Hello,

We sell machine-tending equipment from a catalogue to training workshops and small machine shops. We want to add a six-axis robot arm that works beside people without a fence, complete on a floor pedestal with a two-finger gripper and a box for our controller. We expect to sell 800 a year.

The arm must carry 5 kg at its tool flange, gripper included, reach 850 mm from its base axis and turn its joints at 180°/s. Every joint should turn a full turn either way. Positions must repeat within 0.2 mm. The gripper has to hold oily steel parts of 3.5 kg and open by at least 12 mm. On touching a person the arm must stop at 150 N. If the power fails it must stop and hold its load.

Customers also bolt the arm to their own benches, so it may weigh 21 kg at most. It must fit our pattern of four M8 on a 132 mm circle with two 8 mm dowels 120 mm apart. The tool side follows ISO 9409-1-50-4-M6, with an eight-pin M8 socket that gives our sensors 24 V and 0.6 A.

On the pedestal, the arm's mounting face should be 750 to 950 mm above the floor. The foot must stand within a 650 mm circle, and the whole product may weigh 80 kg. Some customers cannot drill their floor, so please tell us what the arm may do standing loose.

Our controller is 350 mm wide, 200 high and 150 deep. It supplies 48 V DC, limited to 12 A; the arm should average 200 W. The hand pendant hangs on the box. Sites have mains and compressed air at 6 bar.

Expect dust and splashed coolant: IP54 for the arm. A customer's technician must be able to replace a failed joint on site with hand tools.

Kind regards

# The design

## What 5 kg at full stretch asks of each joint

Gripper and adapter weigh about 0.9 kg, which leaves 4.1 kg between the fingers, 238 mm beyond the last wrist's centre. Link masses are estimates.

- **J2, arm level:** the part gives 4.1 × 9.81 × 1.055 = 42 N·m, the gripper 9 and the links about 54, so 105 N·m, or about 107 with the wrist tilted for the longest lever.
- **J4:** the part gives 4.1 × 9.81 × 0.256 = 10.3 N·m, gripper and last wrist 2.7, so 13 N·m.
- **J5:** about 11 N·m.

A full-speed brake stop puts an estimated 490 N·m on the floor.

## Six joints from two sizes

J2, J3 and J4 are parallel. The upper arm is 425 mm and the forearm 392.25 mm. With the tool pointing down, the last wrist's centre reaches 425 + 392.25 + 94.65 = 912 mm from J2.

| Choice | Taken | Alternative, and why it loses |
|---|---|---|
| Joint sizes | three large, three small | Large ones throughout add about 2.5 kg per wrist joint: 61 N·m more at J2, so 168 against a 150 N·m peak |
| Reducer | strain wave, 101:1 | A planetary gear with 5 arcmin of play moves the tool 1.3 mm at 0.9 m |
| Wires across joints | through hollow axles, twisting | Outside loops catch people and parts; slip rings add wearing contacts to power and data |
| Brake | sprung pin in a star wheel with a slip clutch | A disc brake's magnet must beat the full clamping spring, 168 N here; the pin's spring gives 1.44 N |
| Links | tubes with bonded ends | Long castings need a large die for each link |
| Foot | steel plate | In aluminium it is 20 kg lighter, and righting falls from 183 to 127 N·m against a static 107 |

## Motor and gear against load

At 180°/s the output turns at 30 rpm and the motor at 3,030; both motors are wound for 3,700 at 48 V.

| | J1 to J3 | J4 to J6 |
|---|---|---|
| Motor, continuous | 1.4 × 101 × 0.8 = 113 N·m | 0.25 × 101 × 0.8 = 20 N·m |
| Gear, largest average | 108 N·m | 14 N·m |
| Peak allowed | 150 N·m | 28 N·m |
| Worst static load | 107 N·m | 13 N·m |

The gear unit's crossed rollers carry the output. Two thin ball bearings carry the motor shaft, preloaded by a wave washer. In the large joints a spacer leads the wave generator's thrust into the front bearing.

## Stopping without power

A spring lifts a 6 mm pin between the four arms of a steel wheel on the motor shaft. The wheel sits between two friction linings, because a rigid stop from 3,030 rpm would overload the gear. The large clutch slips at 2 × 0.35 × 168 N × 19.1 mm = 2.25 N·m, or 227 N·m at the output. That is twice J2's load and under the gear's momentary 284. The small one slips at 0.49 N·m, or 49 at the output. A solenoid on the drive board pushes the pin down to release it.

The arms stand 90° apart, so a joint may move by up to 90 / 101 = 0.9° before the pin meets one.

## A seam that opens from outside

Each output flange has keyholes. They drop over screws already started in the next part, then twist 8 mm along the screw circle. A gap of 4.4 mm (large) or 3.2 mm (small) admits a spanner. A dog-point screw sets the angle and stops the keyholes from turning back. A PTFE ring and a rubber band close the gap.

## Tubes and elbow

Stiffness sizes the tubes. With an upper tube of Ø86 × 3, 5 kg at full stretch sags the tool by about 0.2 mm through that tube alone; Ø60 × 3 would give 0.6. The forearm is Ø75 × 2.5. Tube ends are bored true, bonded and pinned, so that J2 to J4 stay parallel. The elbow sets the forearm 121 mm beside the upper arm, which leaves 41 mm between the tubes.

## Standing on the floor

An 80 × 80 slotted column carries the arm and takes the box on its slots. The Ø570 × 15 plate weighs 30 kg. Four M12 anchors stand on a 262 mm radius. With 183 N·m of righting, one anchor takes at most (490 − 183) / 0.547 = 0.56 kN. At the column's foot, four M8 screws alone would see up to 3.7 kN each; four corner brackets relieve them.

The box is 428 × 190 × 280 mm without its door, with an opening of 392 × 244 inside its seal. Hangers hold its top and a stub props its back.

## Pieces at 800 a year

Each joint size repeats three times, so 2,400 a year of each housing and cap carry a steel die or mould.

| Pieces | Material | Process and what it asks |
|---|---|---|
| Housings, elbow | aluminium A356 | gravity die cast round a sand core; seats milled |
| Caps | ABS | injection moulded, 2 mm wall, tapered skirt |
| Motor shafts, output flanges, encoder hubs | aluminium 7075-T6 | turned; flanges and hubs also milled |
| Base, tube ends, heat sink plates, axles, spacers, tool flange, adapter, top plate | aluminium 6061-T6 | turned; all but axles and spacers then drilled or milled |
| Link tubes; fingers | aluminium 6061-T6 | drawn tube, bored at the ends; milled bar |
| Star wheels; thrust washers | wear steel 450 HB; stainless steel 304 | laser cut; wheels bored |
| Brake pins | 42CrMo4 | turned, hardened |
| Gaskets; thermal pads; grip pads | foam; silicone; NBR | die cut |
| Column, cross member, stub | aluminium 6063-T6 | sawn profile |
| Box hood, chassis, collar, door | steel DC01 | 1.5 mm sheet, cut and bent |
| Floor plate, hangers, box foot, pendant holder | mild steel S235 | laser cut; all but the plate bent |

Motors, gears, bearings, seals, solenoids, code discs, connectors and brackets are bought. So is the gripper: a Ø32 air cylinder closes each jaw by 7 mm with 140 N at 6 bar. A piloted check valve sits in its closing port.

## Wires that twist with the joints

Supply and an RS-485 pair run from board to board and are held on both sides of each joint, so that the free length shares the twist. At J2 that is 250 mm, or 360 / 0.25 = 1,440° per metre for a full turn; at J6 it is 163 mm and 2,200°. Fine-stranded PTFE wires are chosen, but their life is not proven; a twist test at J6's length, a full turn either way, must do that before release. The gripper's two hoses stay outside, and with their valve belong to the work cell. Their way along the arm has yet to be worked out, so that no loop catches people or holds back a joint's turn. A tee in the opening hose also feeds the check valve's pilot.

## Assembly and service

Joints are built on the bench. Wave generator and encoder hub are pressed on while a mandrel backs the shaft, so the bearings take no force. The pedestal and box come first, then the base, and the arm joint by joint; caps and gripper come last.

To change a joint, open its cap, unplug the wires and cut their ties. At each keyhole seam slide the band aside, back out the dog-point screw, loosen the seam screws and twist. The upper tube's ends use ordinary socket screws beside the tube. Wrist plugs do not pass the 9.5 mm axle, so their contacts must come out of the plug first, with an extractor that comes with the arm.

## Verdict on the brief

- **5 kg:** to be tested at J2, where 107 N·m against the gear's average limit of 108 leaves almost no margin, and at J4, which takes 13 N·m. The small gear comes from a high-torque series, for which catalogues give a largest average of 14 N·m; the plain gear of the same size allows 11, which J4 would exceed by 2 and J5 would just reach. The 14 is only 8% above an estimate, so the last wrist must be weighed, and for J2 every link. J2's motor, at 113 N·m, is only 6% above its load, so its heat must be measured too.
- **850 mm reach:** met, 912 mm at shoulder height with the tool down.
- **180°/s:** met by motor speed, with the plate anchored and nobody near, but not for all joints at once under load: J2 alone then takes 107 × 3.14 / 0.8 = 420 W of the supply's 576. The controller must therefore slow the joints before their sum reaches 12 A, or the voltage may sink under 40 V and drop the brakes.
- **Standing loose:** missed. With the loaded arm stretched, a push of (183 − 107) / 0.93 = 82 N at shoulder height starts to tip it, so the column must first be braced to the machine or a wall. At what height, in which directions and with what fixings has to be worked out; until then the arm may run only on an anchored plate or a bench. Once braced, 60°/s and 120°/s² is an estimate to be tested.
- **Full turn either way:** there are no stops, but the elbow misses; the wrist meets the upper arm at about 160°. Programs must also keep the arm off the pedestal, which limits J2. Would that range at J2 and the elbow do for your customers?
- **0.2 mm repeatability:** to be tested.
- **Gripper:** opening met, the pads open by 14 mm, from 40 to 54 mm apart. Hold on oily steel to be tested: an assumed friction of 0.4 gives 2 × 140 × 0.4 = 112 N against 34 N of weight. Oil can bring friction down to 0.1 and the hold to 28 N, 6 N too little, so a 3 mm lip at each fingertip carries the part from below. Even a round part of 47 mm would need 2 × 140 × 0.56 = 157 N to wedge the lips apart. They open to 48 mm, so wider parts must be taken from the side, and a flat part must lie 5 mm clear of its table. With the fingers level, programs must keep one of them under the part. Sideways an oily part has only the pads' 28 N, enough for 28 / 3.5 = 8 m/s², while a turn at 180°/s and 0.9 m already needs 3.14² × 0.9 = 8.9. Programs must therefore move oily parts more slowly, and whether these stay between the fingers in a brake stop must be tested. Parts outside 40 to 54 mm need other fingers.
- **150 N contact stop:** missed at full speed. Force is inferred from motor current, without torque sensors, so gear friction hides light touches. At 180°/s and 0.912 m the 5 kg alone carry 20.5 J, which 150 N stops only over 0.14 m. A laser scanner must slow the arm when someone comes near, to a speed found by contact tests. Its place, its fields and its link to your controller have to be worked out.
- **Power failure:** holding torque met; the free movement, about 17 mm at 1.07 m from J2 alone, and the slip while stopping can still bring the arm down on someone, so the whole drop has to be worked out and measured before release. The gripper lets go if its valve switches over. The work cell must use one that stays put without current. If the air itself fails, the jaws would lose their 140 N, so the check valve at the gripper shuts it in; how long the trapped air holds must be tested. It also keeps the jaws pressed shut once the air is turned off, so they must be opened before anyone works on the gripper.
- **Arm 21 kg, whole 80 kg:** arm met by estimate, 18.4 kg; whole still open, at an estimated 68 kg without the controller. The 12 kg left must carry it, the pendant, the scanner and the braces, so their masses have to be added up first.
- **Bench pattern, tool flange:** met, with four 8.5 mm holes for M8 on a 132 mm circle and dowels 120 mm apart; and four M6 on a 50 mm circle, with a Ø63 pilot and a 6 mm pin hole.
- **Sensor supply:** to be tested.
- **Mounting height, foot:** met, 842 mm and Ø570.
- **Controller:** met; its 350 × 200 mm fits through the opening of 392 × 244, and its 150 mm into 187 of clear depth.
- **Pendant:** to be tested on the door's hooks and ledges.
- **200 W average:** to be tested, estimated at 4.2 A.
- **IP54:** to be tested.
- **Joint change on site:** to be tested, at the wrist with the contact extractor supplied.

The model that follows has no braces and no scanner yet. Both hold up its release: without them people could be hurt.

design.py (build123d, millimetres) builds the pieces and their assembly, and ends with product, the parts list, where each made piece names the folder of its shop programs. Its other words: bodies: what moves as one, the first standing still; joins: how the copies of a body hold; joints: a tree, each at 0 in the pose drawn; stops: copies that meet at the end of a range; loops: pins that close a linkage; couples: gears, screws, belts and cables; followers: pushed along until they touch; springs: their two ends; order: each copy with the way it comes from, and how far; show: about six seconds of the product at work; along: threaded on before the wire is fixed; yearly: how many are made in a year; spec: the ratings, loads, sizes and flows of such a product; drives: what moves each axis; tools: tool points with their payload; unit: two parts of one bought reducer or screw; harnesses: wires and cables with their ends, holds and runs, cut to length. Part 1 of 4:

FILE: design.py
"""Six-axis collaborative arm of 5 kg payload and 850 mm reach, with a gripper, on a pedestal that carries its control box."""

import functools
import math
from types import SimpleNamespace

from build123d import *


# ---- Axes ----
SHOULDER_HEIGHT = 89.16
SHOULDER_OFFSET = 135.85
UPPER_ARM = 425
FOREARM = 392.25
WRIST_OFFSET = 109.15
WRIST_STEP = 94.65
TOOL_FACE = 82.3
ELBOW_OFFSET = SHOULDER_OFFSET + WRIST_STEP - WRIST_OFFSET
POSE = (47.3, -39, 31.5, -123, -52.5, 38)  # the controller's angles, J1 to J6
TRAVEL, SPEED, RATIO = 360, 180, 101

# ---- Fits and threads ----
LEAD = 0.4  # lead-in chamfer
SLIP, SNUG, BOND, PILOT_PLAY = 0.06, 0.08, 0.1, 0.12  # on the diameter
JOURNAL_FIT, SEAT_FIT = 0.012, 0.024  # ISO 286 m5 and G7
PITCH = {2: 0.4, 2.5: 0.45, 3: 0.5, 4: 0.7, 5: 0.8, 6: 1, 8: 1.25}
CLEAR = {2.5: 2.7, 3: 3.4, 4: 4.5, 6: 6.6, 8: 9}
COUNTERBORE = {3: 6, 4: 7.5, 6: 11, 8: 14}
HEAD = {2.5: 4.5, 3: 5.5, 4: 7, 6: 10, 8: 13}  # ISO 4762 heads; ISO 4017 and 4032 across flats
KEY = {2.5: 2, 3: 2.5, 4: 3, 6: 5, 8: 6}
LOCK_NUT = {3: (2.4, 4), 4: (3.2, 5), 6: (5.2, 7)}  # ISO 10511: hexagon and whole height

# ---- Joints: z runs from the output to the cap, x to the side port, and the two axes cross at the origin ----
BAND_T, SLIDE_T, BAND_SEAT, BAND_PROUD = 1, 0.6, 0.8, 0.2
PILOT_L, PILOT_DEPTH = 5, 5.5
KEYHOLE_TWIST, KEYHOLE_PLAY = 8, 0.5  # along the screw circle, and round the washer
SPLINE_SPIGOT, BLISTER_WALL = 2, 4
ALIGN_SCREW_X, ALIGN_M, ALIGN_L = 3, 4, 10  # behind the seam's face
DOG_D, DOG_L, DOG_REACH, DOG_SLOT_L = 2.5, 2, 1.8, 4  # the ISO 4028 point, in a slot of the pilot
CAP_RECESS_D, CAP_BEAD, CAP_BEAD_H, FLUTE_W, FLUTE_DEPTH = 6.4, 0.9, 2.5, 7.4, 0.5
CAP_WALL = 2
GASKET_T, GASKET_FITTED, GASKET_W = 1.5, 1, 3.2
GEAR_PILOT_L, GEAR_RELIEF = 5, 0.3
WAVE_WASHER_H, BALLS = 1.4, 15
SPACER_NIP = 0.3  # the shaft's steps stand back from the spacer's ends, so that the generator clamps the bearing
PLATE_SCREW_ANGLES, PLATE_GRIP, PLATE_THREAD = (80, 155, 205, 280), 10, 7
PAD_T, BOARD_T, NOTCH_CORNER = 0.5, 1.6, 4.5
STAR_T, STAR_ARMS, STAR_PLAY, STAR_RISE = 2, 4, 0.1, 4.9
LINING_T, THRUST_T, THRUST_PLAY, CLUTCH_PLAY, HUB_FLAT = 0.5, 1, 0.2, 0.4, 1  # the brake's slip clutch
SHIM_T, GROOVE_PLAY = 0.5, 0.1  # the clutch's shim is picked from 0.2 to 0.9 to suit its stack
PIN_D, PIN_L, PIN_PLAY, PIN_STROKE, PIN_GAP, PIN_ANGLE = 6, 9.5, 0.12, 2.5, 0.5, 90
GUIDE_L, GUIDE_LEAD, GUIDE_D, GUIDE_PRESS = 10, 0.3, 10, 0.03  # in the large joints a DIN 179 bush
PIN_BORE, PIN_BORE_L, SPRING_D, SPRING_WIRE, SPRING_FITTED, SPRING_FREE = 4.2, 5.5, 3.8, 0.3, 6, 12
SOLENOID_D, SOLENOID_H, SOLENOID_ROD, SOLENOID_PINS, ROD_OFFSET = 11, 14, 2, 8, 1.75  # the rod passes outside the star wheel
ARMATURE_D, ARMATURE_L, ARMATURE_Z = 5, 6, 4
HUB_H, HUB_RIM, DISC_T, READER_H, READER_GAP = 2.4, 1.8, 0.5, 0.95, 0.75  # the reader is an AEDR-8710
MAGNET_GAP, MAGNET_SCREW_ANGLE = 1.5, 205  # the ring turns 0.5 over the parts beneath it
MAGNET_SLEEVE, MAGNET_COLLAR, MAGNET_SCREW_L, SENSOR_OUT = 1, 3.5, 3, 1.5
TIE_MOUNT, TIE_TUNNEL, TIE_DROP, BUNDLE_R = (7, 4, 3), (3, 1.2), 6, 1.8
STANDOFF_STUD, STANDOFF_THREAD = 6, 7
AXLE_BOSS_WALL, BUSH_WALL, BUSH_L, BUSH_RIM, BUSH_PLAY, BUSH_BOND = 3, 1, 3, 2.5, 0.06, 0.2
GUARD_WALL, GUARD_L, GUARD_LIP = 0.4, 3, 1  # the edge guards in the axle's mouths


def joint_sizes(**given):
    """One size of joint, with the heights that its stack of parts gives."""
    j = SimpleNamespace(**given)
    j.step_r = j.r + BAND_PROUD - BAND_T - SLIDE_T
    j.keyhole_z = -j.out + j.keyhole_t
    j.end = j.keyhole_z + j.spanner_gap
    j.twist = math.degrees(KEYHOLE_TWIST / j.seam_r)
    j.race_top = j.gear_seat - j.brim_t
    j.race_low = j.race_top - j.race_t
    j.spline_top = j.spline_z + j.spline_t
    j.front_z = j.gear_seat + j.lip_t
    j.bulkhead = j.front_z + j.bearing_b
    j.stack_z = j.bulkhead + j.coil_gap + j.coil_h
    j.coil_top = j.stack_z + j.stack + j.coil_h
    j.rear_z = j.coil_top + j.coil_gap
    j.plate_seat = j.rear_z + j.spigot_l
    j.well_z = j.rear_z + j.bearing_b + 3
    j.star_z = j.well_z + STAR_RISE
    j.deck = j.star_z - PIN_GAP
    j.guide_z = j.deck - GUIDE_L
    j.pin_z = j.deck - PIN_L
    j.hub_z = j.star_z + STAR_T + LINING_T
    j.thrust_z = j.star_z - LINING_T - THRUST_T
    j.spring_z = j.thrust_z - j.spring_fitted
    j.shim_z = j.spring_z - SHIM_T
    j.groove_z = j.shim_z - j.clip_t
    j.hub_foot = j.groove_z - j.clip_land
    j.disc_z = j.hub_z + HUB_H
    j.board_z = round(j.disc_z + DISC_T + READER_GAP + READER_H, 1)
    j.board_top = j.board_z + BOARD_T
    j.magnet_z = j.board_top + MAGNET_GAP
    j.axle_top = j.magnet_z + j.magnet_h + MAGNET_COLLAR + 0.3
    j.axle_z = -j.out - PILOT_L + 0.5
    j.boss_r = j.axle_end / 2 + AXLE_BOSS_WALL
    j.pin_r = j.star_r
    j.rod_r = j.pin_r + ROD_OFFSET
    j.sensor_r = j.magnet_d / 2 + SENSOR_OUT
    j.plate_r = j.chamber_r - 0.5
    j.board_r = j.plate_r - 1.5
    return j


LARGE = joint_sizes(
    name="Large", r=58, port_r=56.5, out=68, port=SHOULDER_OFFSET - 68, rim_z=41, slant=19, bulge=0,
    cap_top=63, cap_tilt=5, cap_taper=3, crown=2,
    keyhole_t=4, spanner_gap=4.4, seam_m=4, seam_n=10, seam_r=50, seam_l=12,
    washer_d=8.5, pilot_d=89, recess_d=85, recess_z=-67,
    gear=25, gear_d=110, gear_seat=-24, brim_t=3.3, race_t=19.2, gear_m=4, gear_n=12, gear_r=51, gear_l=30,
    spline_d=85, spline_z=-58, spline_t=10, spline_r=38.5, spline_l=16, mesh_d=63.5, roller_r=42.5, roller_d=6,
    seal=(25, 32, 4), journal_d=30, bearing_d=42, bearing_b=7, lip_t=2, shoulder_d=33, shaft_bore=22, waves=5, spacer=True,
    stator_d=85, stack=13, coil_h=5.5, coil_gap=1.5, coil_rim=2.2, air_d=63, rotor_bore=51,
    axle_d=20, axle_bore=16, axle_end=19, chamber_r=54.5, spigot_l=2, shell_r=47, room_x=30, gear_ring=13,
    ledge_r=45, plate_screw_r=49.5, post_r=48.5, posts={45: 20, 135: 15, 225: 15, 315: 20}, notch_x=34, notch_w=24,
    star_r=29.5, star_root=22, arm_w=8, well_r=23, guide_bore=GUIDE_D - GUIDE_PRESS, shim_d=45,
    disc_d=34, disc_bore=25, track_r=14.6, magnet_d=34, magnet_h=5, tie_post=2, tie_z=8, seat_d=27, press=0.045,
    hub_d=32, spring_t=0.6, spring_free=1.4, spring_fitted=0.9, spring_force=168, clip_d=30.3, clip_t=1.5, clip_b=3.6, clip_lug=5.2, clip_land=2.6,
    running=67, mean=108, peak=150,
)
SMALL = joint_sizes(
    name="Small", r=37.5, port_r=36.5, out=51, port=WRIST_STEP - 51, rim_z=23, slant=22, bulge=8,
    cap_top=53, cap_tilt=2, cap_taper=5, crown=2,
    keyhole_t=3, spanner_gap=3.2, seam_m=3, seam_n=8, seam_r=31, seam_l=8,
    washer_d=6.5, pilot_d=54, recess_d=50.5, recess_z=-53,
    gear=14, gear_d=70, gear_seat=-23, brim_t=2.4, race_t=12.6, gear_m=3, gear_n=8, gear_r=32, gear_l=20,
    spline_d=50, spline_z=-46.5, spline_t=7, spline_r=22, spline_l=12, mesh_d=35.6, roller_r=25.5, roller_d=4,
    seal=(15, 21, 3), journal_d=17, bearing_d=26, bearing_b=5, lip_t=1, shoulder_d=19, shaft_bore=13, waves=3, spacer=False,
    stator_d=50, stack=8, coil_h=4, coil_gap=1, coil_rim=1.6, air_d=35, rotor_bore=26,
    axle_d=12, axle_bore=9.5, axle_end=11.2, chamber_r=34, spigot_l=1.5, shell_r=28.5, room_x=22, gear_ring=10,
    ledge_r=24, plate_screw_r=29.5, post_r=27.5, posts={60: 20, 180: 20, 300: 20}, notch_x=20.5, notch_w=16,
    star_r=19.5, star_root=15, arm_w=5, well_r=15.5, guide_bore=PIN_D, shim_d=28,
    disc_d=26, disc_bore=15, track_r=11, magnet_d=24, magnet_h=4, tie_post=1, tie_z=16, seat_d=15.2, press=0.035,
    hub_d=20, spring_t=0.35, spring_free=0.95, spring_fitted=0.6, spring_force=55, clip_d=19, clip_t=1.2, clip_b=2.6, clip_lug=4, clip_land=1.5,
    running=10, mean=14, peak=28,
)
ROD_REACH = LARGE.board_top - LARGE.pin_z - PIN_L
MOTOR_SLOTS, MOTOR_POLES, AIR_GAP, ROTOR_OVERHANG = 18, 20, 0.6, 2

# ---- Base, tubes and elbow ----
BASE_D, BASE_H, BASE_RIM, BASE_CONE = 149, SHOULDER_HEIGHT - LARGE.out, 7, 16
BASE_BOLT_R, BASE_BOLT_D, BASE_BOLT_Z, BASE_POCKET_W = 66, 8.5, 7.5, 15
BASE_FLOOR, BASE_DOWEL_R, BASE_DOWEL_D, BASE_DOWEL_L, BASE_DOWEL_DEPTH, EARTH_AT = 5.6, 60, 8, 16, 8.5, (10, 30)
BASE_SLOT_L = 10  # the second dowel stands in a slot that points at the first
CABLE_D, CABLE_Z, GROMMET_D, GROMMET_SPAN = 8.5, 11.5, 11, (46, 66)
GRIP_X, GRIP_L, GRIP_W, GRIP_SCREWS, GRIP_RIB_L, GRIP_BITE = -30, 10, 24, 16, 4, 0.6
GRIP_H = CABLE_Z - BASE_FLOOR
UPPER_D, UPPER_FLANGE_T = 86, 6
FOREARM_D, FOREARM_COLLAR = 75, 4
UPPER_WALL, FOREARM_WALL, SPIGOT_L, SPIGOT_WALL = 3, 2.5, 22, 3.5
SEAT_CUT, SEAT_L = 0.3, SPIGOT_L + 1  # the drawn tubes are bored true for their spigots
UPPER_SEAT_R, FOREARM_SEAT_R = UPPER_D / 2 - UPPER_WALL + SEAT_CUT, FOREARM_D / 2 - FOREARM_WALL + SEAT_CUT
TUBE_PIN_D, TUBE_PIN_L, TUBE_PIN_Z = 4, 6, 10  # one through each bond keeps J2, J3 and J4 parallel
ELBOW_FACE, ELBOW_X, ELBOW_R, ELBOW_NECK_R = ELBOW_OFFSET - LARGE.out, 66, 57.5, 39
ELBOW_SPOT_D, ELBOW_SPOT_SINK, ELBOW_SPOT_ANGLE = 16, 1.5, 27  # the spot face on the elbow's back
ELBOW_WALL, ELBOW_RING = 4.5, 14
ELBOW_THROAT_R, ELBOW_BORE_R = LARGE.pilot_d / 2 - 1.5, FOREARM_D / 2 - FOREARM_WALL - SPIGOT_WALL
UPPER_BORE_R, FOREARM_THROAT_R = UPPER_D / 2 - UPPER_WALL - SPIGOT_WALL, SMALL.pilot_d / 2 - 4
UPPER_TUBE_X = LARGE.port + UPPER_FLANGE_T
UPPER_TUBE_L = UPPER_ARM - 2 * UPPER_TUBE_X
FOREARM_TUBE_L = FOREARM - ELBOW_X - WRIST_STEP - SMALL.end - FOREARM_COLLAR

# ---- Tool flange: ISO 9409-1-50-4-M6 ----
ISO_PILOT_D, ISO_PILOT_L, ISO_RECESS_D, ISO_RECESS_H, ISO_BOLT_R, ISO_PIN_D, ISO_PIN_L = 63, 6.5, 31.5, 6, 25, 6, 10
TOOL_ROOM_D, TOOL_LEDGE_Z, TOOL_WELL_D, TOOL_WELL_H, TOOL_TIE_X = 52, -68, 37, 2, -9
TOOL_BOARD_D, TOOL_SCREW_R, TOOL_THREAD, ISO_THREAD, ISO_PIN_DEPTH = 50, 21.5, 5.5, 9, 6
SOCKET_Z, SOCKET_D, SOCKET_PITCH, SOCKET_L, SOCKET_X, SOCKET_FACE_D = -61.5, 8, 0.5, 7, SMALL.r - 0.6, 11

# ---- Gripper: z runs away from the tool face, the fingers close along x ----
ADAPTER_H, ADAPTER_SKIRT = 15, 6
ADAPTER_GRIP, SHANK_D, SHANK_L, SHANK_SCREW_SINK = 8.5, 20, 14, 17
BARREL_D, BARREL_L, GRIPPER_HEAD, GRIPPER_LUG = 45, 74, (48, 50, 30), (16, 14, 14)
AIR_PORTS = ((0, 16), (18, 50))  # angle and height on the barrel
AIR_FACE_D, AIR_FACE_SINK = 12, 0.9
JAW_W, JAW_H, JAW_L, JAW_OPEN, JAW_STROKE, JAW_SCREWS, JAW_STOP = 14, 22, 18, 32, 7, 12, 4
TONGUE_L, TONGUE_W, TONGUE_H, TONGUE_Y, CAM_PIN_D = 19, 4, 18, 5, 4
PISTON_D, PISTON_L, PISTON_Z, PISTON_STROKE, BUMPER_L, ROD_D, AIRWAY, AIR_THREAD = 32, 22, 17, 10, 3, 10, 1.5, 4.5
FINGER_L, FINGER_W, FINGER_TIP_W, FINGER_ROOT_L, FINGER_EYE, FINGER_EYE_X = 80, 20, 15, 32, 4, 75
FINGER_T, FINGER_PAD_T, FINGER_PAD_L, FINGER_GRIP, RUBBER_T = 8, 12, 24, 4, 1
FINGER_LIP_T, FINGER_LIP_RISE = 4, 3  # the rise is over the rubber
JAW_Z = BARREL_L + GRIPPER_HEAD[2] / 2
CAM_PIN_Z = JAW_Z - PISTON_STROKE / 2

# ---- Pedestal ----
FLOOR_D, COLUMN_L, TOP_D, TOP_T = 570, 812, 180, 15
FLOOR_T = 15
# For full speed the site fixes the plate with four M12 floor anchors: a brake stop's 490 N m pulls one with 0.6 kN.
# Standing loose it rights with 183 N m: the column must then be braced, and the controller is set to 60 deg/s and 120 deg/s2.
ANCHOR_R, ANCHOR_HOLE, ANCHOR_ANGLE = 262, 13.5, 10
GRID, SLOT_W, PROFILE_CORNER = 40, 8.2, 4.5  # 40 mm profile system, slot 8
SLOT_LIP, SLOT_ROOM, SLOT_DEPTH, CORE_D, PROFILE_WEB = 4.5, 20, 12.5, 6.8, 2.5
MOUNT_Z = FLOOR_T + COLUMN_L + TOP_T
COLUMN_THREAD, TOP_GRIP, FLOOR_SINK = 22, 6, 0.5
FLOOR_SINK_D = 2.24 * 8 + 2 * FLOOR_SINK  # ISO 10642 M8
CROSS_L, CROSS_Z = 440, 670
STUB_Z = 510
BRACKET_W, BRACKET_T, BRACKET_RIB = 76, 5, 3
COVER_T, COVER_TAB, COVER_BARB = 1.5, (16, 1, 9), (0.4, 1.5)

# ---- Control box: the origin is the middle of its lower rear edge ----
BOX_W, BOX_D, BOX_H, BOX_SKIRT, BOX_Y, BOX_Z = 428, 190, 280, 10, -130, 435
SHEET_T, BOX_FLANGE = 1.5, 15
LIP_L, LIP_MITRE = {side: side - 6 * SHEET_T for side in (BOX_W, BOX_H)}, BOX_FLANGE - 3 * SHEET_T + 0.3
DOOR_Y, DOOR_D = -217, 15
COLLAR_H, SEAL_LEG, SEAL_WALL = 18, 15, 3  # the collar reaches 6 into the door
FAN_W, FAN_T, FAN_D, FAN_SCREWS, FAN_Y, FAN_Z = 122, 10, 112, 105, -64, 210  # 120 mm fan
HANDLE_SCREWS, HANDLE_H, HANDLE_W, HANDLE_Y = 132, 52, 24, -95
LOCK_X, LOCK_Z = -175, 135
LOCK_D, LOCK_FLATS, LOCK_L, LOCK_PLAY, CAM_L, CAM_T = 19, 16, 28, 0.4, 32, 3
HINGE_X, HINGE_Y, HINGE_ZS, HINGE_D, HINGE_L = BOX_W / 2, -196, (50, 230), 8, 20
HINGE_PIN_D, E_CLIP, E_CLIP_Z = 4, (3.2, 7, 0.6), -HINGE_L - 0.8  # DIN 6799: groove, outside and thickness
HOLDER_Z, HOLDER_W, HOLDER_T, HOLDER_SPAN, HOLDER_SCREWS = 131, 166, 3, (8, 81), (21, 71)  # the pendant's holder; heights from its ledges
LEDGE_W, LEDGE_H, LEDGE_OUT, LEDGE_RISE, LEDGE_PAD = 46, 16, 22, 15, (44, 14, 1)
HOOK_X, HOOK_W, HOOK_ROOT, HOOK_OUT, HOOK_TIP = 73, 16, 86, 22, 14
NAME_PLATE, NAME_PLATE_Z = (132, 58, 0.5), 179
STRAP_T = 4
SIDE_STUDS, SIDE_STUDS_AT = (130, 32), (-89, 48)  # in the left wall, for the controller
EARTH_STUDS, DOOR_STUD, STUD_L, LUG_T, LUG_TIE = ((125, -75), (-105, -90), (110, -140)), (165, 70), 12, 0.8, 40
HANGER_X, HANGER_W, HANGER_H, HANGER_FOOT, HANGER_SCREW = 192, 25, 34, 45, 17
FOOT_W, FOOT_BAR, FOOT_DROP, FOOT_BACK, FOOT_TAB, FOOT_RAIL = 244, 26, 62, -36, 30, 14
INLET_AT, INLET, PLUG_H = (-182, -90), (43, 60, 29), 40  # heavy-duty connector, size 6 B; its hood ends above the foot's sole
INSERT, INLET_SCREWS, INLET_FLANGE_T = (35, 52), (32, 70), 7
INLET_CUT, INLET_Z = (INLET[0] + 0.5, INLET[1] + 0.5), SHEET_T + INLET_FLANGE_T
PENDANT_GLAND, MAINS_AT, GLAND_D, GLAND_L = (175, -150), (165, -40), 20, 24
MAINS_CUT, MAINS_FLANGE, MAINS_SCREWS, MAINS_BEHIND, MAINS_MOUTH_Y, MAINS_TAB = (27.5, 32), (31, 36, 3), 40, 24, 5, 8  # IEC 60320 C14
PENDANT_CABLE_D, MAINS_CABLE_D, PLUG_CABLE_Y, PLUG_CABLE_Z = 13, 7, 52, 26
GLAND_HOLE = GLAND_D + 0.5
STUB_L = -BOX_Y - GRID
HANGER_BOLT = -BOX_Y - 2.5 * GRID
CAM_DEPTH = -DOOR_Y - BOX_D + SHEET_T
CAM_HOOK = CAM_L - LOCK_X - BOX_W / 2 + BOX_FLANGE

UP = (Align.CENTER, Align.CENTER, Align.MIN)
DOWN = (Align.CENTER, Align.CENTER, Align.MAX)
ALONG = (Align.MIN, Align.CENTER, Align.CENTER)


def sin(angle):
    return math.sin(math.radians(angle))


def cos(angle):
    return math.cos(math.radians(angle))


def tan(angle):
    return math.tan(math.radians(angle))


def polar(r, angle):
    return r * cos(angle), r * sin(angle)


def bolt_circle(r, count):
    return [polar(r, (k + 0.5) * 360 / count) for k in range(count)]


def square(w, h=None, at=(0, 0)):
    return [(at[0] + a * w / 2, at[1] + b * (h or w) / 2) for a, b in ((1, 1), (-1, 1), (-1, -1), (1, -1))]


def chamfered(corners):
    """The points of an outline whose corners (r, z, size) are chamfered."""
    points = []
    for k, (r, z, *size) in enumerate(corners):
        if not size:
            points.append((r, z))
            continue
        for other in (corners[k - 1], corners[(k + 1) % len(corners)]):
            share = size[0] / math.dist((r, z), other[:2])
            points.append((r + (other[0] - r) * share, z + (other[1] - z) * share))
    return points


def half_section(corners):
    """The sketch of a turned shape, from its corners (r, z)."""
    return Face(Wire.make_polygon([(r, 0, z) for r, z in chamfered(corners)]))


def sleeve(bore, d, z0, z1):
    return half_section([(bore / 2, z0), (d / 2, z0), (d / 2, z1), (bore / 2, z1)])


def top(z):
    return Plane.XY.offset(z)


def underside(z):
    return Plane((0, 0, z), x_dir=(1, 0, 0), z_dir=(0, 0, -1))


def drill(face, spots, d, depth):
    with Locations(face), Locations(*spots):
        Cylinder(d / 2, depth, align=DOWN, mode=Mode.SUBTRACT)


def tap_drill(m):
    return round(m - PITCH[m], 1)


def tap(face, spots, m, depth):
    """Blind threads, drilled two pitches deeper."""
    drill(face, spots, m, depth)
    drill(face, spots, tap_drill(m), depth + 2 * PITCH[m])


def ream(face, spots, d, depth):
    drill(face, spots, d, depth)
    drill(face, spots, d - 0.2, depth + 0.5)


def ring(bore, d, z0, z1):
    with BuildPart() as part:
        revolve(sleeve(bore, d, z0, z1), Axis.Z)
    return part.part


def loop(points):
    return Wire([Edge.make_spline([Vector(p) for p in points], periodic=True, parameters=list(range(len(points) + 1)))])


def bezier(points, t):
    n = len(points) - 1
    return sum((p * (math.comb(n, k) * t**k * (1 - t) ** (n - k)) for k, p in enumerate(points)), Vector())


# ======== Housing and cap ========


def rim_plane(j, lift=0):
    return Plane((0, 0, j.rim_z), x_dir=(cos(j.slant), 0, sin(j.slant)), z_dir=(-sin(j.slant), 0, cos(j.slant))).offset(lift)


def swell(angle):
    """How much of the wrist housing's sideways swelling lies at this angle."""
    return max(sin(angle), 0) ** 4


def neck(j):
    """The side port, flowing out into the barrel."""
    rails = []
    for angle in range(90, 450, 9):
        y, z = polar(j.port_r, angle)
        mouth, crease = Vector(j.port, y, z), Vector(math.sqrt(j.r**2 - y**2), y, z)
        round_barrel = math.degrees(math.asin(y / j.r))
        spread = (abs(round_barrel / 92) ** 3 + abs(z / (j.end + 1)) ** 3) ** (-1 / 3)
        outward = Vector(*polar(1, round_barrel * spread))
        foot = outward * (j.r - 0.15) + Vector(0, 0, z * spread)
        along = crease - foot - outward * (crease - foot).dot(outward)
        rails.append((mouth, mouth + (crease - mouth) * 0.8, foot + along * 0.8, foot))
    rows = [loop([bezier(rail, k / 8) for rail in rails]) for k in range(9)]
    root = loop([(-j.r / 4, rail[0].Y / 2, rail[0].Z / 2) for rail in rails])
    return Solid(Shell([Face(rows[0]), *Shell.make_loft(rows).faces(), *Shell.make_loft([rows[-1], root], True).faces(), Face(root)]))


def blister(j, wall=0):
    rows = []
    for below, share in ((26, 0), (20, 0.12), (14, 0.45), (8, 0.82), (2, 1), (-4, 1)):
        spots = [polar(j.r - 0.5 - wall - 1.5 * (1 - sin(a)) ** 3 + (j.bulge + 0.5) * share * swell(a), a) for a in range(-90, 270, 10)]
        rows.append(loop([(x, y, j.rim_z - below + x * tan(j.slant)) for x, y in spots]))
    return Solid.make_loft(rows)


def blister_room(j):
    return blister(j, BLISTER_WALL).split(top(j.plate_seat + 2), Keep.TOP)


def housing_skin(j, stock=0):
    with BuildPart() as skin:
        with Locations((0, 0, j.end)):
            Cylinder(j.r, 3 * j.r, align=UP, rotation=(0, 0, 180))
        add(neck(j))
        if j.bulge:
            add(blister(j))
        split(bisect_by=rim_plane(j, stock), keep=Keep.BOTTOM)
    return skin.part


def port_room(j):
    """The cored way from the port round the motor's shell up to the board."""
    ring_top = j.gear_seat + j.gear_ring
    with BuildPart() as room:
        with BuildSketch(Plane.YZ.offset(j.room_x)):
            Circle(j.pilot_d / 2 - 1.5)
        extrude(amount=j.port - j.room_x)
        revolve(half_section([(0, j.end), (j.r, j.end), (j.r, ring_top, 2), (j.shell_r, ring_top, 2), (j.shell_r, j.r), (0, j.r)]), Axis.Z, mode=Mode.SUBTRACT)
    return room.part


def housing_bores(j):
    """From the output end up: gear pocket, front bearing seat, stator seat and board chamber."""
    gear, bearing, stator = (j.gear_d + SLIP) / 2, (j.bearing_d + SEAT_FIT) / 2, (j.stator_d + SLIP) / 2
    coil, relief = j.stator_d / 2 - j.coil_rim / 2, j.gear_d / 2 + GEAR_RELIEF
    return [(relief, j.end), (relief, j.gear_seat - GEAR_PILOT_L), (gear, j.gear_seat - GEAR_PILOT_L), (gear, j.gear_seat),
            (bearing - 1.5, j.gear_seat), (bearing - 1.5, j.front_z), (bearing, j.front_z), (bearing, j.bulkhead, LEAD),
            (coil, j.bulkhead), (coil, j.stack_z), (stator, j.stack_z), (stator, j.plate_seat, LEAD),
            (j.chamber_r, j.plate_seat), (j.chamber_r, 2 * j.r)]


def seam_thread(j):
    return j.seam_l - j.keyhole_t + 1.5 * PITCH[j.seam_m]


def gear_thread(j):
    return j.gear_l - j.race_t - j.brim_t + 1.5 * PITCH[j.gear_m]


def plate_screws(j):
    return [polar(j.plate_screw_r, a) for a in PLATE_SCREW_ANGLES]


def posts(j):
    return [polar(j.post_r, a) for a in j.posts]


def side_of(place, r, z):
    """On the x side of something round, looking outward."""
    return place * Location(Plane.YZ.offset(r)) * Pos(0, z)


def align_thread(j, face):
    drill(side_of(Location(face), j.r + 1, -ALIGN_SCREW_X), [(0, 0)], ALIGN_M, j.r + 3 - j.pilot_d / 2)


def seam_face(j, face):
    """The pilot bore and the threads that take an output flange; the alignment screw lies along the face's x."""
    r = j.pilot_d / 2
    bore = half_section([(0, 0), (r + LEAD, 0), (r, -LEAD), (r, -PILOT_DEPTH), (0, -PILOT_DEPTH)])
    revolve(face * bore, Axis(face.origin, face.z_dir), mode=Mode.SUBTRACT)
    tap(face, bolt_circle(j.seam_r, j.seam_n), j.seam_m, seam_thread(j))
    align_thread(j, face)


def port_face(j):
    return Plane((j.port, 0, 0), x_dir=(0, 0, 1), z_dir=(1, 0, 0))


def housing(j):
    with BuildPart() as part:
        add(housing_skin(j))
        add(port_room(j), mode=Mode.SUBTRACT)
        revolve(half_section([(0, j.end), *housing_bores(j), (0, 2 * j.r)]), Axis.Z, mode=Mode.SUBTRACT)
        if j.bulge:
            add(blister_room(j), mode=Mode.SUBTRACT)
        revolve(sleeve(2 * j.step_r, 2 * j.r + 8, j.end, j.end + BAND_SEAT), Axis.Z, mode=Mode.SUBTRACT)
        seam_face(j, port_face(j))
        tap(underside(j.gear_seat), bolt_circle(j.gear_r, j.gear_n), j.gear_m, gear_thread(j))
        tap(top(j.plate_seat), plate_screws(j), 3, PLATE_THREAD)
    return part.part


def cap_body(j, wall=0):
    """A flat dome over a skirt that reaches a little past the slanted rim; with wall, the room inside it."""
    rails = []
    for angle in range(-90, 270, 10):
        def on_top(r, drop):
            return Vector(*polar(r, angle), j.cap_top - drop + r * cos(angle) * tan(j.cap_tilt))

        r = j.r + 0.3 + j.bulge * swell(angle)
        hem = Vector(*polar(r - wall, angle), j.rim_z - 1 + (r - wall) * cos(angle) * tan(j.slant))
        shoulder = on_top(r - 0.8 * wall - (on_top(r, j.crown).Z - hem.Z) * tan(j.cap_taper) - j.bulge * swell(angle) / 3, j.crown + 0.8 * wall)
        rails.append((hem, *[shoulder] * 4, on_top(0.6 * j.r, wall), on_top(0.25 * j.r, wall)))
    return Solid.make_loft([loop([bezier(rail, k / 18 - 0.09 * sin(20 * k)) for rail in rails]) for k in range(19)])


def cap_recesses(j, wall=0):
    """The scallops in which the screws lie; with wall, their bosses."""
    with BuildPart() as recesses:
        for angle, standoff in j.posts.items():
            with BuildSketch(top(j.board_top + standoff + CAP_WALL - wall)):
                with Locations(polar(j.post_r + 10, angle)):
                    SlotCenterToCenter(20, CAP_RECESS_D + 1.6 * wall, rotation=angle)
            extrude(amount=16, taper=-2)
    return recesses.part


def cap_bead(j):
    rows = []
    for proud, lift in ((CAP_BEAD + 0.15, -2), (CAP_BEAD, GASKET_FITTED + CAP_BEAD_H), (-5, GASKET_FITTED + CAP_BEAD_H + 1.5)):
        spots = [polar(j.r + j.bulge * swell(a) + proud, a) for a in range(-90, 270, 10)]
        rows.append(loop([(x, y, j.rim_z + lift + x * tan(j.slant)) for x, y in spots]))
    return Solid.make_loft(rows, True)


def cap_flutes(j):
    """They run down the wrist cap's skirt from each screw."""
    with BuildPart() as flutes:
        with BuildSketch(), Locations(*[Rot(0, 0, angle) * Pos(j.r, 0) for angle in j.posts]):
            Rectangle(2 * (j.r - j.post_r), FLUTE_W - 1)
        extrude(amount=j.cap_top + 2, taper=-1.2)
        add(cap_body(j, FLUTE_DEPTH), mode=Mode.SUBTRACT)
    return flutes.part


def cap_outside(j):
    with BuildPart() as outside:
        add(cap_body(j))
        if j.bulge:
            add(cap_flutes(j), mode=Mode.SUBTRACT)
        add(cap_bead(j))
        add(cap_recesses(j), mode=Mode.SUBTRACT)
        for spot, standoff in zip(posts(j), j.posts.values()):
            drill(top(j.board_top + standoff + CAP_WALL), [spot], CLEAR[3], CAP_WALL)
    return outside.part


def cap_inside(j):
    with BuildPart() as inside:
        add(cap_body(j, CAP_WALL))
        add(cap_recesses(j, CAP_WALL), mode=Mode.SUBTRACT)
    return inside.part


def cap(j):
    with BuildPart() as part:
        add(cap_outside(j))
        split(bisect_by=rim_plane(j, GASKET_FITTED), keep=Keep.TOP)
        add(cap_inside(j), mode=Mode.SUBTRACT)
    return part.part


def gasket_line(j, inset, step=10):
    spots = [polar(j.r + j.bulge * swell(a) - inset, a) for a in range(0, 360, step)]
    return [(x / cos(j.slant), y) for x, y in spots]


def cap_gasket(j):
    with BuildPart() as part:
        extrude(Face(loop(gasket_line(j, 0)), [loop(gasket_line(j, GASKET_W))]), GASKET_T, dir=(0, 0, 1))
    return part.part


# ======== Output side ========


def keyhole_rim(j):
    """Pilot, rim and band seat of a keyhole flange, up to its waist."""
    pilot, seat = (j.pilot_d - PILOT_PLAY) / 2, j.step_r - 0.1
    return [(pilot, -j.out - PILOT_L, LEAD), (pilot, -j.out), (j.r, -j.out, LEAD), (j.r, j.keyhole_z - BAND_SEAT),
            (seat, j.keyhole_z - BAND_SEAT), (seat, j.keyhole_z), (j.pilot_d / 2 - 0.5, j.keyhole_z)]


def keyholes(j):
    with BuildSketch(top(-j.out)) as slots:
        for k in range(j.seam_n):
            angle = (k + 0.5) * 360 / j.seam_n
            SlotArc(Edge.make_circle(j.seam_r, start_angle=angle, end_angle=angle + j.twist), CLEAR[j.seam_m])
            with Locations(polar(j.seam_r, angle + j.twist)):
                Circle((j.washer_d + KEYHOLE_PLAY) / 2)
    return slots.sketch


def dog_slot_outline(j, bore_r, side):
    """Through the pilot's wall, toward +x (side 1) or -x."""
    with BuildSketch() as slot, Locations((side * (j.pilot_d / 2 + bore_r) / 2, 0)):
        SlotCenterToCenter(j.pilot_d / 2 - bore_r + 1, DOG_D + SLIP)
    return slot.sketch


def dog_slot(j, bore_r, side, end):
    """The alignment screw's point enters it, sets the joint's zero and keeps the keyholes from turning back."""
    extrude(Pos(0, 0, end) * dog_slot_outline(j, bore_r, side), DOG_SLOT_L, dir=(0, 0, 1), mode=Mode.SUBTRACT)


def flange_outside(j):
    return [*keyhole_rim(j), (j.pilot_d / 2 - 0.5, j.spline_z + SPLINE_SPIGOT)]


def flange_bore(j):
    """From the gear's side down: the spline's register, the seal's seat and the axle's seat."""
    spline, seal, seal_z = (j.spline_d + SLIP) / 2, j.seal[1] / 2, j.spline_z - j.seal[2]
    return [(spline, j.spline_z + SPLINE_SPIGOT, LEAD), (spline, j.spline_z), (seal, j.spline_z, LEAD), (seal, seal_z), (j.axle_end / 2, seal_z), (j.axle_end / 2, j.axle_z)]


def flange_recess(j):
    return [(j.boss_r, j.axle_z), (j.boss_r, j.recess_z), (j.recess_d / 2, j.recess_z), (j.recess_d / 2, -j.out - PILOT_L)]


def output_flange(j):
    with BuildPart() as part:
        revolve(half_section(flange_outside(j) + flange_bore(j) + flange_recess(j)), Axis.Z)
        extrude(keyholes(j), j.keyhole_t, dir=(0, 0, 1), mode=Mode.SUBTRACT)
        drill(top(j.spline_z), bolt_circle(j.spline_r, j.gear_n), CLEAR[j.gear_m], j.spline_z - j.recess_z)
        dog_slot(j, j.recess_d / 2, -1, -j.out - PILOT_L)
    return part.part


def axle_section(j):
    tight, end, r, bore, foot = (j.axle_end + j.press) / 2, (j.axle_end - SLIP) / 2, (j.axle_d - BUSH_PLAY) / 2, j.axle_bore / 2, j.spline_z - j.seal[2]
    return [(tight, j.axle_z, 0.3), (tight, foot), (r, foot), (r, j.magnet_z), (end, j.magnet_z), (end, j.axle_top, 0.3), (bore, j.axle_top, 0.2), (bore, j.axle_z, 0.3)]


def cable_axle(j):
    with BuildPart() as part:
        revolve(half_section(axle_section(j)), Axis.Z)
    return part.part


def band_span(j):
    return j.keyhole_z - BAND_SEAT + 0.2, j.end + BAND_SEAT


def sliding_ring(j):
    return ring(2 * j.step_r, 2 * (j.step_r + SLIDE_T), *band_span(j))


def seam_band(j):
    """As it lies on the sliding ring, stretched by 4%"""
    return ring(2 * (j.step_r + SLIDE_T) - SNUG, 2 * (j.r + BAND_PROUD), *band_span(j))


# ======== Motor shaft, brake and heat sink ========


def shaft_section(j):
    """Seal land, wave generator's seat, journal, rotor drum, journal, the hub's seat and the code disc's spigot."""
    land, tight, journal, shoulder = j.seal[0] / 2, (j.seat_d + j.press) / 2, (j.journal_d + JOURNAL_FIT) / 2, j.shoulder_d / 2
    drum, rotor_low, rotor_top = (j.rotor_bore - SLIP) / 2, j.stack_z - ROTOR_OVERHANG, j.stack_z + j.stack + ROTOR_OVERHANG
    low, high, spigot = j.spline_z - j.seal[2] + 0.5, j.disc_z + DISC_T, (j.disc_bore - SLIP) / 2
    slip, step = (j.journal_d - SLIP) / 2, j.spline_top + SPACER_NIP
    front = ([(tight, step), (slip, step, 0.2), (slip, j.front_z), (journal, j.front_z + SPACER_NIP)] if j.spacer
             else [(tight, j.spline_top), (journal, j.spline_top, 0.2)])
    return [(land, low, LEAD), (land, j.spline_z + 0.2), (tight, j.spline_z + 1.2), *front,
            (journal, j.bulkhead), (shoulder, j.bulkhead), (shoulder, rotor_low - 1.5), (drum + 1, rotor_low - 1.5), (drum + 1, rotor_low),
            (drum, rotor_low), (drum, rotor_top, LEAD), (shoulder, rotor_top), (shoulder, j.rear_z), (journal, j.rear_z), (journal, j.hub_foot, 0.2),
            (tight, j.hub_foot), (tight, j.disc_z - 1.5), (spigot, j.disc_z - 0.2), (spigot, high), (j.shaft_bore / 2, high), (j.shaft_bore / 2, low)]


def motor_shaft(j):
    with BuildPart() as part:
        revolve(half_section(shaft_section(j)), Axis.Z)
    return part.part


def spacer_section():
    bore, r, length = LARGE.journal_d / 2, LARGE.shoulder_d / 2, LARGE.front_z - LARGE.spline_top
    return [(bore, 0), (r, 0), (r, length), (bore, length)]


def make_bearing_spacer():
    """Leads the large wave generator's thrust toward the cap into the front bearing"""
    with BuildPart() as part:
        revolve(half_section(spacer_section()), Axis.Z)
    return part.part


def star_outline(j):
    with BuildSketch() as star:
        with PolarLocations(j.star_r / 2, STAR_ARMS, start_angle=180 / STAR_ARMS):
            Rectangle(j.star_r + 2, j.arm_w)
        Circle(j.star_root)
        Circle(j.star_r, mode=Mode.INTERSECT)
        fillet([v for v in star.vertices() if math.hypot(v.X, v.Y) < j.star_root + 0.1], 1.5)
    return star.sketch


def star_wheel(j):
    """A disc spring clamps it between two linings on the hub. At a friction of 0.35 it slips at 2.25 N m (large) or 0.49 N m (small):
    twice what J2 holds or more, and under the gears' momentary 284 and 70 N m. The arms meet the pin with their flanks, 0.6 inside the tips."""
    with BuildPart() as part:
        extrude(star_outline(j), STAR_T)
        Hole(j.hub_d / 2)
    return part.part


def hub_section(j):
    bore, neck, seat, foot = j.seat_d / 2, (j.hub_d - STAR_PLAY) / 2, j.disc_d / 2, j.hub_foot - j.hub_z
    return [(neck, foot, 0.3), (neck, 0), (j.star_root, 0), (j.star_root, HUB_RIM), (seat, HUB_RIM), (seat, HUB_H, 0.2), (bore, HUB_H), (bore, foot, 0.2)]


def hub_flats(j):
    """Distance from the axis, and length from the hub's foot."""
    return j.hub_d / 2 - HUB_FLAT, j.star_z - 0.1 - j.hub_foot


def clip_groove(j):
    """The spring presses the circlip against the lower wall."""
    return j.groove_z - j.hub_z, j.shim_z + GROOVE_PLAY - j.hub_z


def encoder_hub(j):
    """It carries the code disc on its face and the brake's clutch on its neck."""
    flat, length = hub_flats(j)
    with BuildPart() as part:
        revolve(half_section(hub_section(j)), Axis.Z)
        revolve(sleeve(j.clip_d, j.disc_d, *clip_groove(j)), Axis.Z, mode=Mode.SUBTRACT)  # DIN 471
        with Locations((0, 0, j.hub_foot - j.hub_z)), PolarLocations(flat, 2):
            Box(2 * HUB_FLAT, j.hub_d, length, align=(Align.MIN, Align.CENTER, Align.MIN), mode=Mode.SUBTRACT)
    return part.part


def thrust_outline(j):
    """The hub's two flats drive it."""
    with BuildSketch() as hole:
        Circle((j.hub_d + THRUST_PLAY) / 2)
        Rectangle(2 * hub_flats(j)[0] + THRUST_PLAY, j.disc_d, mode=Mode.INTERSECT)
    with BuildSketch() as outline:
        Circle(j.star_root)
        add(hole.sketch, mode=Mode.SUBTRACT)
    return outline.sketch


def thrust_washer(j):
    with BuildPart() as part:
        extrude(thrust_outline(j), THRUST_T)
    return part.part


def pin_section():
    """The solenoid's rod only pushes on its closed end, so that the guide alone leads it."""
    r = (PIN_D - PIN_PLAY) / 2
    return [(r, 0, 0.3), (r, PIN_L, 0.3), (0, PIN_L), (0, PIN_BORE_L), (PIN_BORE / 2, PIN_BORE_L), (PIN_BORE / 2, 0)]


def make_brake_pin():
    with BuildPart() as part:
        revolve(half_section(pin_section()), Axis.Z)
    return part.part


def make_pin_guide():
    """The lifted pin keeps 6.4 in it. The large star wheel's blow, 3 kN, presses the bush's seat with 150 MPa;
    the small one's, 1.2 kN, the bare plate with 170."""
    with BuildPart() as part:
        revolve(half_section([(PIN_D / 2, 0), (GUIDE_D / 2, 0, LEAD), (GUIDE_D / 2, GUIDE_L), (PIN_D / 2, GUIDE_L, GUIDE_LEAD)]), Axis.Z)
    return part.part


def make_brake_spring():
    """1.44 N as drawn, 0.84 N with the pin in the star wheel."""
    return ring(SPRING_D - 2 * SPRING_WIRE, SPRING_D, 0, SPRING_FITTED)


def cable_notch(j):
    """The way for the wires past plate, pad and board."""
    with BuildSketch() as notch:
        with Locations((j.notch_x, 0)):
            RectangleRounded(j.r, j.notch_w, NOTCH_CORNER, align=(Align.MIN, Align.CENTER))
    return notch.sketch


def plate_section(j):
    spigot, seat, washer_top, ledge = j.stator_d / 2, (j.bearing_d + SEAT_FIT) / 2, j.rear_z + j.bearing_b + WAVE_WASHER_H, j.board_z - PAD_T
    return [(spigot, j.rear_z, LEAD), (spigot, j.plate_seat), (j.plate_r, j.plate_seat, LEAD), (j.plate_r, ledge, 2 * LEAD), (j.ledge_r, ledge), (j.ledge_r, j.deck),
            (j.well_r, j.deck, 0.3), (j.well_r, j.well_z), (j.hub_d / 2 + 0.5, j.well_z), (j.hub_d / 2 + 0.5, washer_top), (seat, washer_top), (seat, j.rear_z, LEAD)]


def heat_sink_plate(j):
    """Holds the rear bearing, guides the brake pin, and carries and cools the board."""
    ledge = j.board_z - PAD_T
    with BuildPart() as part:
        revolve(half_section(plate_section(j)), Axis.Z)
        extrude(cable_notch(j), j.board_z, mode=Mode.SUBTRACT)
        drill(top(ledge), plate_screws(j), CLEAR[3], ledge - j.plate_seat)
        drill(top(ledge), plate_screws(j), COUNTERBORE[3], ledge - j.plate_seat - PLATE_GRIP)
        tap(top(ledge), posts(j), 3, STANDOFF_THREAD)
        with Locations(top(j.deck)), Locations(polar(j.pin_r, PIN_ANGLE)):
            Cylinder(j.guide_bore / 2, GUIDE_L, align=DOWN, mode=Mode.SUBTRACT)
            Cone(j.guide_bore / 2, j.guide_bore / 2 + GUIDE_LEAD, GUIDE_LEAD, align=DOWN, mode=Mode.SUBTRACT)
    return part.part


def pad_outline(j):
    with BuildSketch() as pad:
        Circle(j.plate_r - 2 * LEAD)
        Circle(j.ledge_r - 0.5, mode=Mode.SUBTRACT)
        add(cable_notch(j), mode=Mode.SUBTRACT)
    return pad.sketch


def thermal_pad(j):
    """Hard silicone on glass cloth, which bears the standoffs' clamping."""
    with BuildPart() as part:
        extrude(pad_outline(j), PAD_T)
        drill(top(PAD_T), posts(j), CLEAR[3], PAD_T)
    return part.part


def board_outline(j):
    with BuildSketch() as outline:
        Circle(j.board_r)
        add(cable_notch(j), mode=Mode.SUBTRACT)
        Circle((j.axle_d + BUSH_BOND) / 2 + BUSH_WALL, mode=Mode.SUBTRACT)
        with Locations(*posts(j), polar(j.rod_r, PIN_ANGLE)):
            Circle(1.6, mode=Mode.SUBTRACT)
        with Locations(*solenoid_pins(j)):
            Circle(0.5, mode=Mode.SUBTRACT)
    return outline.sketch


def solenoid_pins(j):
    x, y = polar(j.rod_r, PIN_ANGLE)
    return [(x + side * SOLENOID_PINS / 2, y) for side in (-1, 1)]


def drive_board(j):
    with BuildPart() as part:
        extrude(board_outline(j), BOARD_T)
    return part.part


# ======== Bought parts of a joint ========


def raceway(j, side):
    """The vee in the outer (1) or inner (-1) ring of the crossed roller bearing, from below."""
    z, depth, gap = (j.race_low + j.race_top) / 2, (j.roller_d + 0.1) * sin(45), 0.3
    return [(j.roller_r + side * gap, z - depth + gap), (j.roller_r + side * depth, z), (j.roller_r + side * gap, z + depth - gap)]


def gear_outer_ring(j):
    bore, r = raceway(j, 1)[0][0], (j.gear_d - SLIP) / 2
    with BuildPart() as part:
        revolve(half_section([(bore, j.race_low), *raceway(j, 1), (bore, j.race_top), (r, j.race_top), (r, j.race_low, LEAD)]), Axis.Z)
        drill(top(j.race_top), bolt_circle(j.gear_r, j.gear_n), CLEAR[j.gear_m], j.race_t)
    return part.part


def gear_inner_ring(j):
    bore, r = j.mesh_d / 2 + 1.5, raceway(j, -1)[0][0]
    with BuildPart() as part:
        revolve(half_section([(bore, j.spline_top), (r, j.spline_top), *raceway(j, -1), (r, j.race_top - 1), (bore, j.race_top - 1)]), Axis.Z)
    return part.part


def gear_rollers(j):
    count = 2 * j.gear_n
    with BuildPart() as part:
        with Locations(*[Rot(0, 0, k * 360 / count) * Pos(j.roller_r, 0, (j.race_low + j.race_top) / 2) * Rot(0, 45 + 90 * (k % 2), 0) for k in range(count)]):
            Cylinder(j.roller_d / 2, j.roller_d - 0.3)
        with Locations((0, 0, (j.race_low + j.race_top) / 2)):  # cage
            add(ring(2 * j.roller_r - 0.3, 2 * j.roller_r + 0.3, -j.roller_d / 4, j.roller_d / 4))
    return part.part


def flexspline(j):
    r, brim = j.mesh_d / 2, (j.gear_d - SLIP) / 2
    with BuildPart() as part:
        revolve(half_section([(r - 0.9, j.spline_z + 0.5), (r - 0.1, j.spline_z + 0.5), (r - 0.1, j.spline_top), (r - 0.4, j.spline_top + 1),
                              (r - 0.4, j.gear_seat - 1.1), (j.roller_r + 1, j.gear_seat - 1.1), (j.roller_r + 1, j.race_top), (brim, j.race_top),
                              (brim, j.gear_seat, LEAD), (j.roller_r + 1, j.gear_seat), (j.roller_r + 1, j.gear_seat - 0.6), (r - 0.9, j.gear_seat - 0.6)]), Axis.Z)
        drill(top(j.gear_seat), bolt_circle(j.gear_r, j.gear_n), CLEAR[j.gear_m], j.brim_t)
    return part.part


def circular_spline(j):
    bore, r = j.mesh_d / 2 + 0.1, j.spline_d / 2
    with BuildPart() as part:
        revolve(half_section([(bore, j.spline_z), (r, j.spline_z, LEAD), (r, j.spline_top), (bore, j.spline_top)]), Axis.Z)
        drill(top(j.spline_top), bolt_circle(j.spline_r, j.gear_n), j.gear_m, j.spline_t)
    return part.part


def wave_generator(j):
    """The cam with its thin ball bearing; the oval is drawn round."""
    bore, r, low, race = j.seat_d / 2, j.mesh_d / 2 - 1.05, j.spline_z + 1, j.mesh_d / 40
    with BuildPart() as part:
        revolve(half_section([(bore, low), (r, low), (r, j.spline_top, LEAD), (bore, j.spline_top, 0.2)]), Axis.Z)
        for z in (low, j.spline_top - 1):
            revolve(sleeve(2 * (r - 3 * race), 2 * (r - race), z, z + 1), Axis.Z, mode=Mode.SUBTRACT)
    return part.part

def stator(j):
    with BuildPart() as part:
        revolve(sleeve(j.air_d, j.stator_d, j.stack_z, j.stack_z + j.stack), Axis.Z)
        with Locations((0, 0, j.stack_z)), PolarLocations(j.air_d / 2, MOTOR_SLOTS, start_angle=180 / MOTOR_SLOTS):
            Box(2.4, 1.2, j.stack, align=UP, mode=Mode.SUBTRACT)
    return part.part


def windings(j):
    inner, outer = j.air_d / 2 + 1.3, j.stator_d / 2 - j.coil_rim
    with BuildPart() as part:
        for root, tip in ((j.stack_z, j.stack_z - j.coil_h), (j.stack_z + j.stack, j.coil_top)):
            revolve(half_section([(inner, root), (outer, root), (outer, tip, 1.2), (inner, tip, 1.2)]), Axis.Z)
            with Locations((0, 0, tip)), PolarLocations((inner + outer) / 2, MOTOR_SLOTS, start_angle=180 / MOTOR_SLOTS):
                Box(outer - inner + 2, 0.8, 1.5 * j.coil_h, mode=Mode.SUBTRACT)
    return part.part


def rotor(j):
    bore, r, low, high = j.rotor_bore / 2, j.air_d / 2 - AIR_GAP, j.stack_z - ROTOR_OVERHANG, j.stack_z + j.stack + ROTOR_OVERHANG
    with BuildPart() as part:
        revolve(half_section([(bore, low, 0.3), (r, low), (r, high), (bore, high)]), Axis.Z)
        with Locations((0, 0, low)), PolarLocations(r, MOTOR_POLES):
            Box(r - bore, 0.5, high - low, align=UP, mode=Mode.SUBTRACT)
    return part.part


def ball_row(j):
    """Pitch radius and ball radius of the motor's bearings."""
    return (j.journal_d + j.bearing_d) / 4, 0.25 * j.bearing_b


def bearing_inner(j):
    bore, r, (pitch, ball) = j.journal_d / 2, j.shoulder_d / 2 + 0.4, ball_row(j)
    with BuildPart() as part:
        revolve(half_section([(bore, 0, 0.3), (r, 0), (r, j.bearing_b), (bore, j.bearing_b, 0.3)]), Axis.Z)
        with Locations((0, 0, j.bearing_b / 2)):
            Torus(pitch, ball + 0.03, mode=Mode.SUBTRACT)
    return part.part


def bearing_outer(j):
    """The outer ring with its balls and its two seals."""
    lip, r, b, (pitch, ball) = j.shoulder_d / 2 + 0.5, j.bearing_d / 2, j.bearing_b, ball_row(j)
    land = pitch + 0.6 * ball
    half = [(land, 0.7), (lip, 0.7), (lip, 0.3), (land, 0.3), (land, 0), (r, 0, 0.3)]
    with BuildPart() as part:
        revolve(half_section(half + [(x, b - z, *edge) for x, z, *edge in half[::-1]]), Axis.Z)
        with Locations((0, 0, b / 2)), PolarLocations(pitch, BALLS, start_angle=180 / BALLS):
            Sphere(ball, rotation=(0, 0, 180))
    return part.part


def wave_washer(j):
    t = 0.3
    wave = (WAVE_WASHER_H - t) / 2
    rims = [loop([(*polar(j.bearing_d / 2 - inset, a), wave * (1 + cos(j.waves * a))) for a in range(0, 360, 30 // j.waves)]).edge() for inset in (2.3, 0.3)]
    with BuildPart() as part:
        extrude(Face.make_surface_from_curves(*rims), t, dir=(0, 0, 1))
    return part.part


def shaft_seal(j):
    lip, r, w = j.seal[0] / 2, j.seal[1] / 2, j.seal[2]
    with BuildPart() as part:
        revolve(half_section([(lip + 0.5, 0), (r, 0, 0.3), (r, w), (r - 1, w), (r - 1, 1), (lip + 1.2, 1), (lip + 1, w - 0.4), (lip, w - 0.6), (lip, w - 1.2)]), Axis.Z)
    return part.part


def brake_lining(j):
    return ring(j.hub_d + CLUTCH_PLAY, 2 * j.star_root, 0, LINING_T)


def disc_spring(j):
    """Drawn as fitted, on the flat part of its curve, so that it follows the linings' wear."""
    bore, r = (j.hub_d + CLUTCH_PLAY) / 2, j.star_root
    with BuildPart() as part:
        revolve(half_section([(bore, 0), (bore + 0.3, 0), (r, j.spring_fitted - j.spring_t), (r, j.spring_fitted), (r - 0.3, j.spring_fitted), (bore, j.spring_t)]), Axis.Z)
    return part.part


def clutch_shim(j):
    """It sets the disc spring's height within 0.05, and so its force within 5%; the slip torque is then tried on the bench."""
    return ring(j.hub_d, j.shim_d, 0, SHIM_T)


def circlip(j):
    r, lug = j.clip_d / 2, j.clip_lug
    with BuildPart() as part:
        with BuildSketch():
            with Locations((0, 0.2 * j.clip_b)):
                Circle(r + 0.8 * j.clip_b)
            Rectangle(3 * lug, r + lug, align=(Align.CENTER, Align.MAX))
            Circle(r + lug, mode=Mode.INTERSECT)
            Circle(r, mode=Mode.SUBTRACT)
            Rectangle(lug, 2 * r, align=(Align.CENTER, Align.MAX), mode=Mode.SUBTRACT)
            with Locations((0, -math.sqrt((r + lug / 2) ** 2 - lug**2))), GridLocations(2 * lug, 0, 2, 1):
                Circle(lug / 4, mode=Mode.SUBTRACT)
        extrude(amount=j.clip_t)
    return part.part


def axle_bush(j):
    """It steadies the axle's free end, and centres the board on it before the standoffs are tightened. A jig holds it true to the sensors
    while it is bonded into the routed hole, so its E10 bore stays open: 0.09 to 0.22 of play on the turned axle."""
    bore, r, rim, low = j.axle_d / 2, j.axle_d / 2 + BUSH_WALL, j.axle_d / 2 + BUSH_RIM, BUSH_WALL - BUSH_L
    with BuildPart() as part:
        revolve(half_section([(bore, low, 0.3), (r, low, 0.3), (r, 0), (rim, 0), (rim, BUSH_WALL), (bore, BUSH_WALL)]), Axis.Z)
    return part.part


def edge_guard(j):
    bore, r, rim = j.axle_bore / 2 - GUARD_WALL, (j.axle_bore + SNUG) / 2, j.axle_end / 2 - 0.1
    with BuildPart() as part:
        revolve(half_section([(bore, -GUARD_L), (r, -GUARD_L, 0.2), (r, 0), (rim, 0), (rim, GUARD_LIP), (bore, GUARD_LIP)]), Axis.Z)
        fillet(part.edges().group_by(Axis.Z)[-1].sort_by(SortBy.RADIUS)[0], GUARD_LIP)
    return part.part


def code_disc(j):
    return ring(j.disc_bore, j.disc_d, 0, DISC_T)


def magnet_thread(j):
    return side_of(Pos(), j.axle_end / 2 + MAGNET_COLLAR, j.magnet_h + MAGNET_COLLAR / 2)


def magnet_ring(j):
    """The sensor beside its lower edge sees 50 mT at least. The set screw in its hub fixes the encoder's zero, and frees the board for a change."""
    bore, r, high = j.axle_end / 2, j.magnet_d / 2, j.magnet_h + MAGNET_COLLAR
    with BuildPart() as part:
        revolve(half_section([(bore, 0, 0.2), (r, 0), (r, j.magnet_h), (bore + MAGNET_COLLAR, j.magnet_h), (bore + MAGNET_COLLAR, high, 0.3), (bore, high)]), Axis.Z)
        drill(magnet_thread(j), [(0, 0)], 2.5, bore)
    return part.part


def make_brake_solenoid():
    """Its 96 ohm coil pulls in on 48 V for 0.1 s: 2.8 N at the full gap, or 1.3 N hot and at 40 V. Chopped to a fifth, it holds with over 4 N."""
    with BuildPart() as part:
        revolve(sleeve(SOLENOID_ROD + 0.1, SOLENOID_D, 0, SOLENOID_H), Axis.Z)
        drill(top(ARMATURE_Z + ARMATURE_L + PIN_STROKE), [(0, 0)], ARMATURE_D + 0.1, ARMATURE_L + PIN_STROKE)
        with GridLocations(SOLENOID_PINS, 0, 2, 1):
            Cylinder(0.4, BOARD_T + 1, align=DOWN)
    return part.part


def make_solenoid_plunger():
    """Drawn switched on: the rod holds the brake pin down."""
    with BuildPart() as part:
        with Locations((0, 0, ARMATURE_Z)):
            Cylinder(ARMATURE_D / 2, ARMATURE_L, align=UP)
        with Locations((0, 0, -ROD_REACH)):
            Cylinder(SOLENOID_ROD / 2, ROD_REACH + SOLENOID_H, align=UP)
    return part.part


def standoff(length):
    with BuildPart() as part:
        extrude(hexagon(HEAD[3]), length)
        Cylinder(1.5, STANDOFF_STUD, align=DOWN)
        drill(top(length), [(0, 0)], 3, STANDOFF_THREAD)
    return part.part


def make_tie_saddle():
    """The wires lie along x."""
    with BuildPart() as part:
        Box(*TIE_MOUNT, align=UP)
        with Locations((0, 0, TIE_MOUNT[2] / 2)):
            Box(TIE_TUNNEL[0], TIE_MOUNT[1], TIE_TUNNEL[1], mode=Mode.SUBTRACT)
    return part.part


def make_pillar_tie_mount():
    with BuildPart() as part:
        Cylinder(4, TIE_MOUNT[1])
        split(bisect_by=Plane.XZ.offset(-HEAD[3] / 2))
        add(Pos(0, HEAD[3] / 2, 0) * Rot(-90, 0, 0) * make_tie_saddle())
        extrude(hexagon(HEAD[3] - SNUG), TIE_MOUNT[1], both=True, mode=Mode.SUBTRACT)
    return part.part
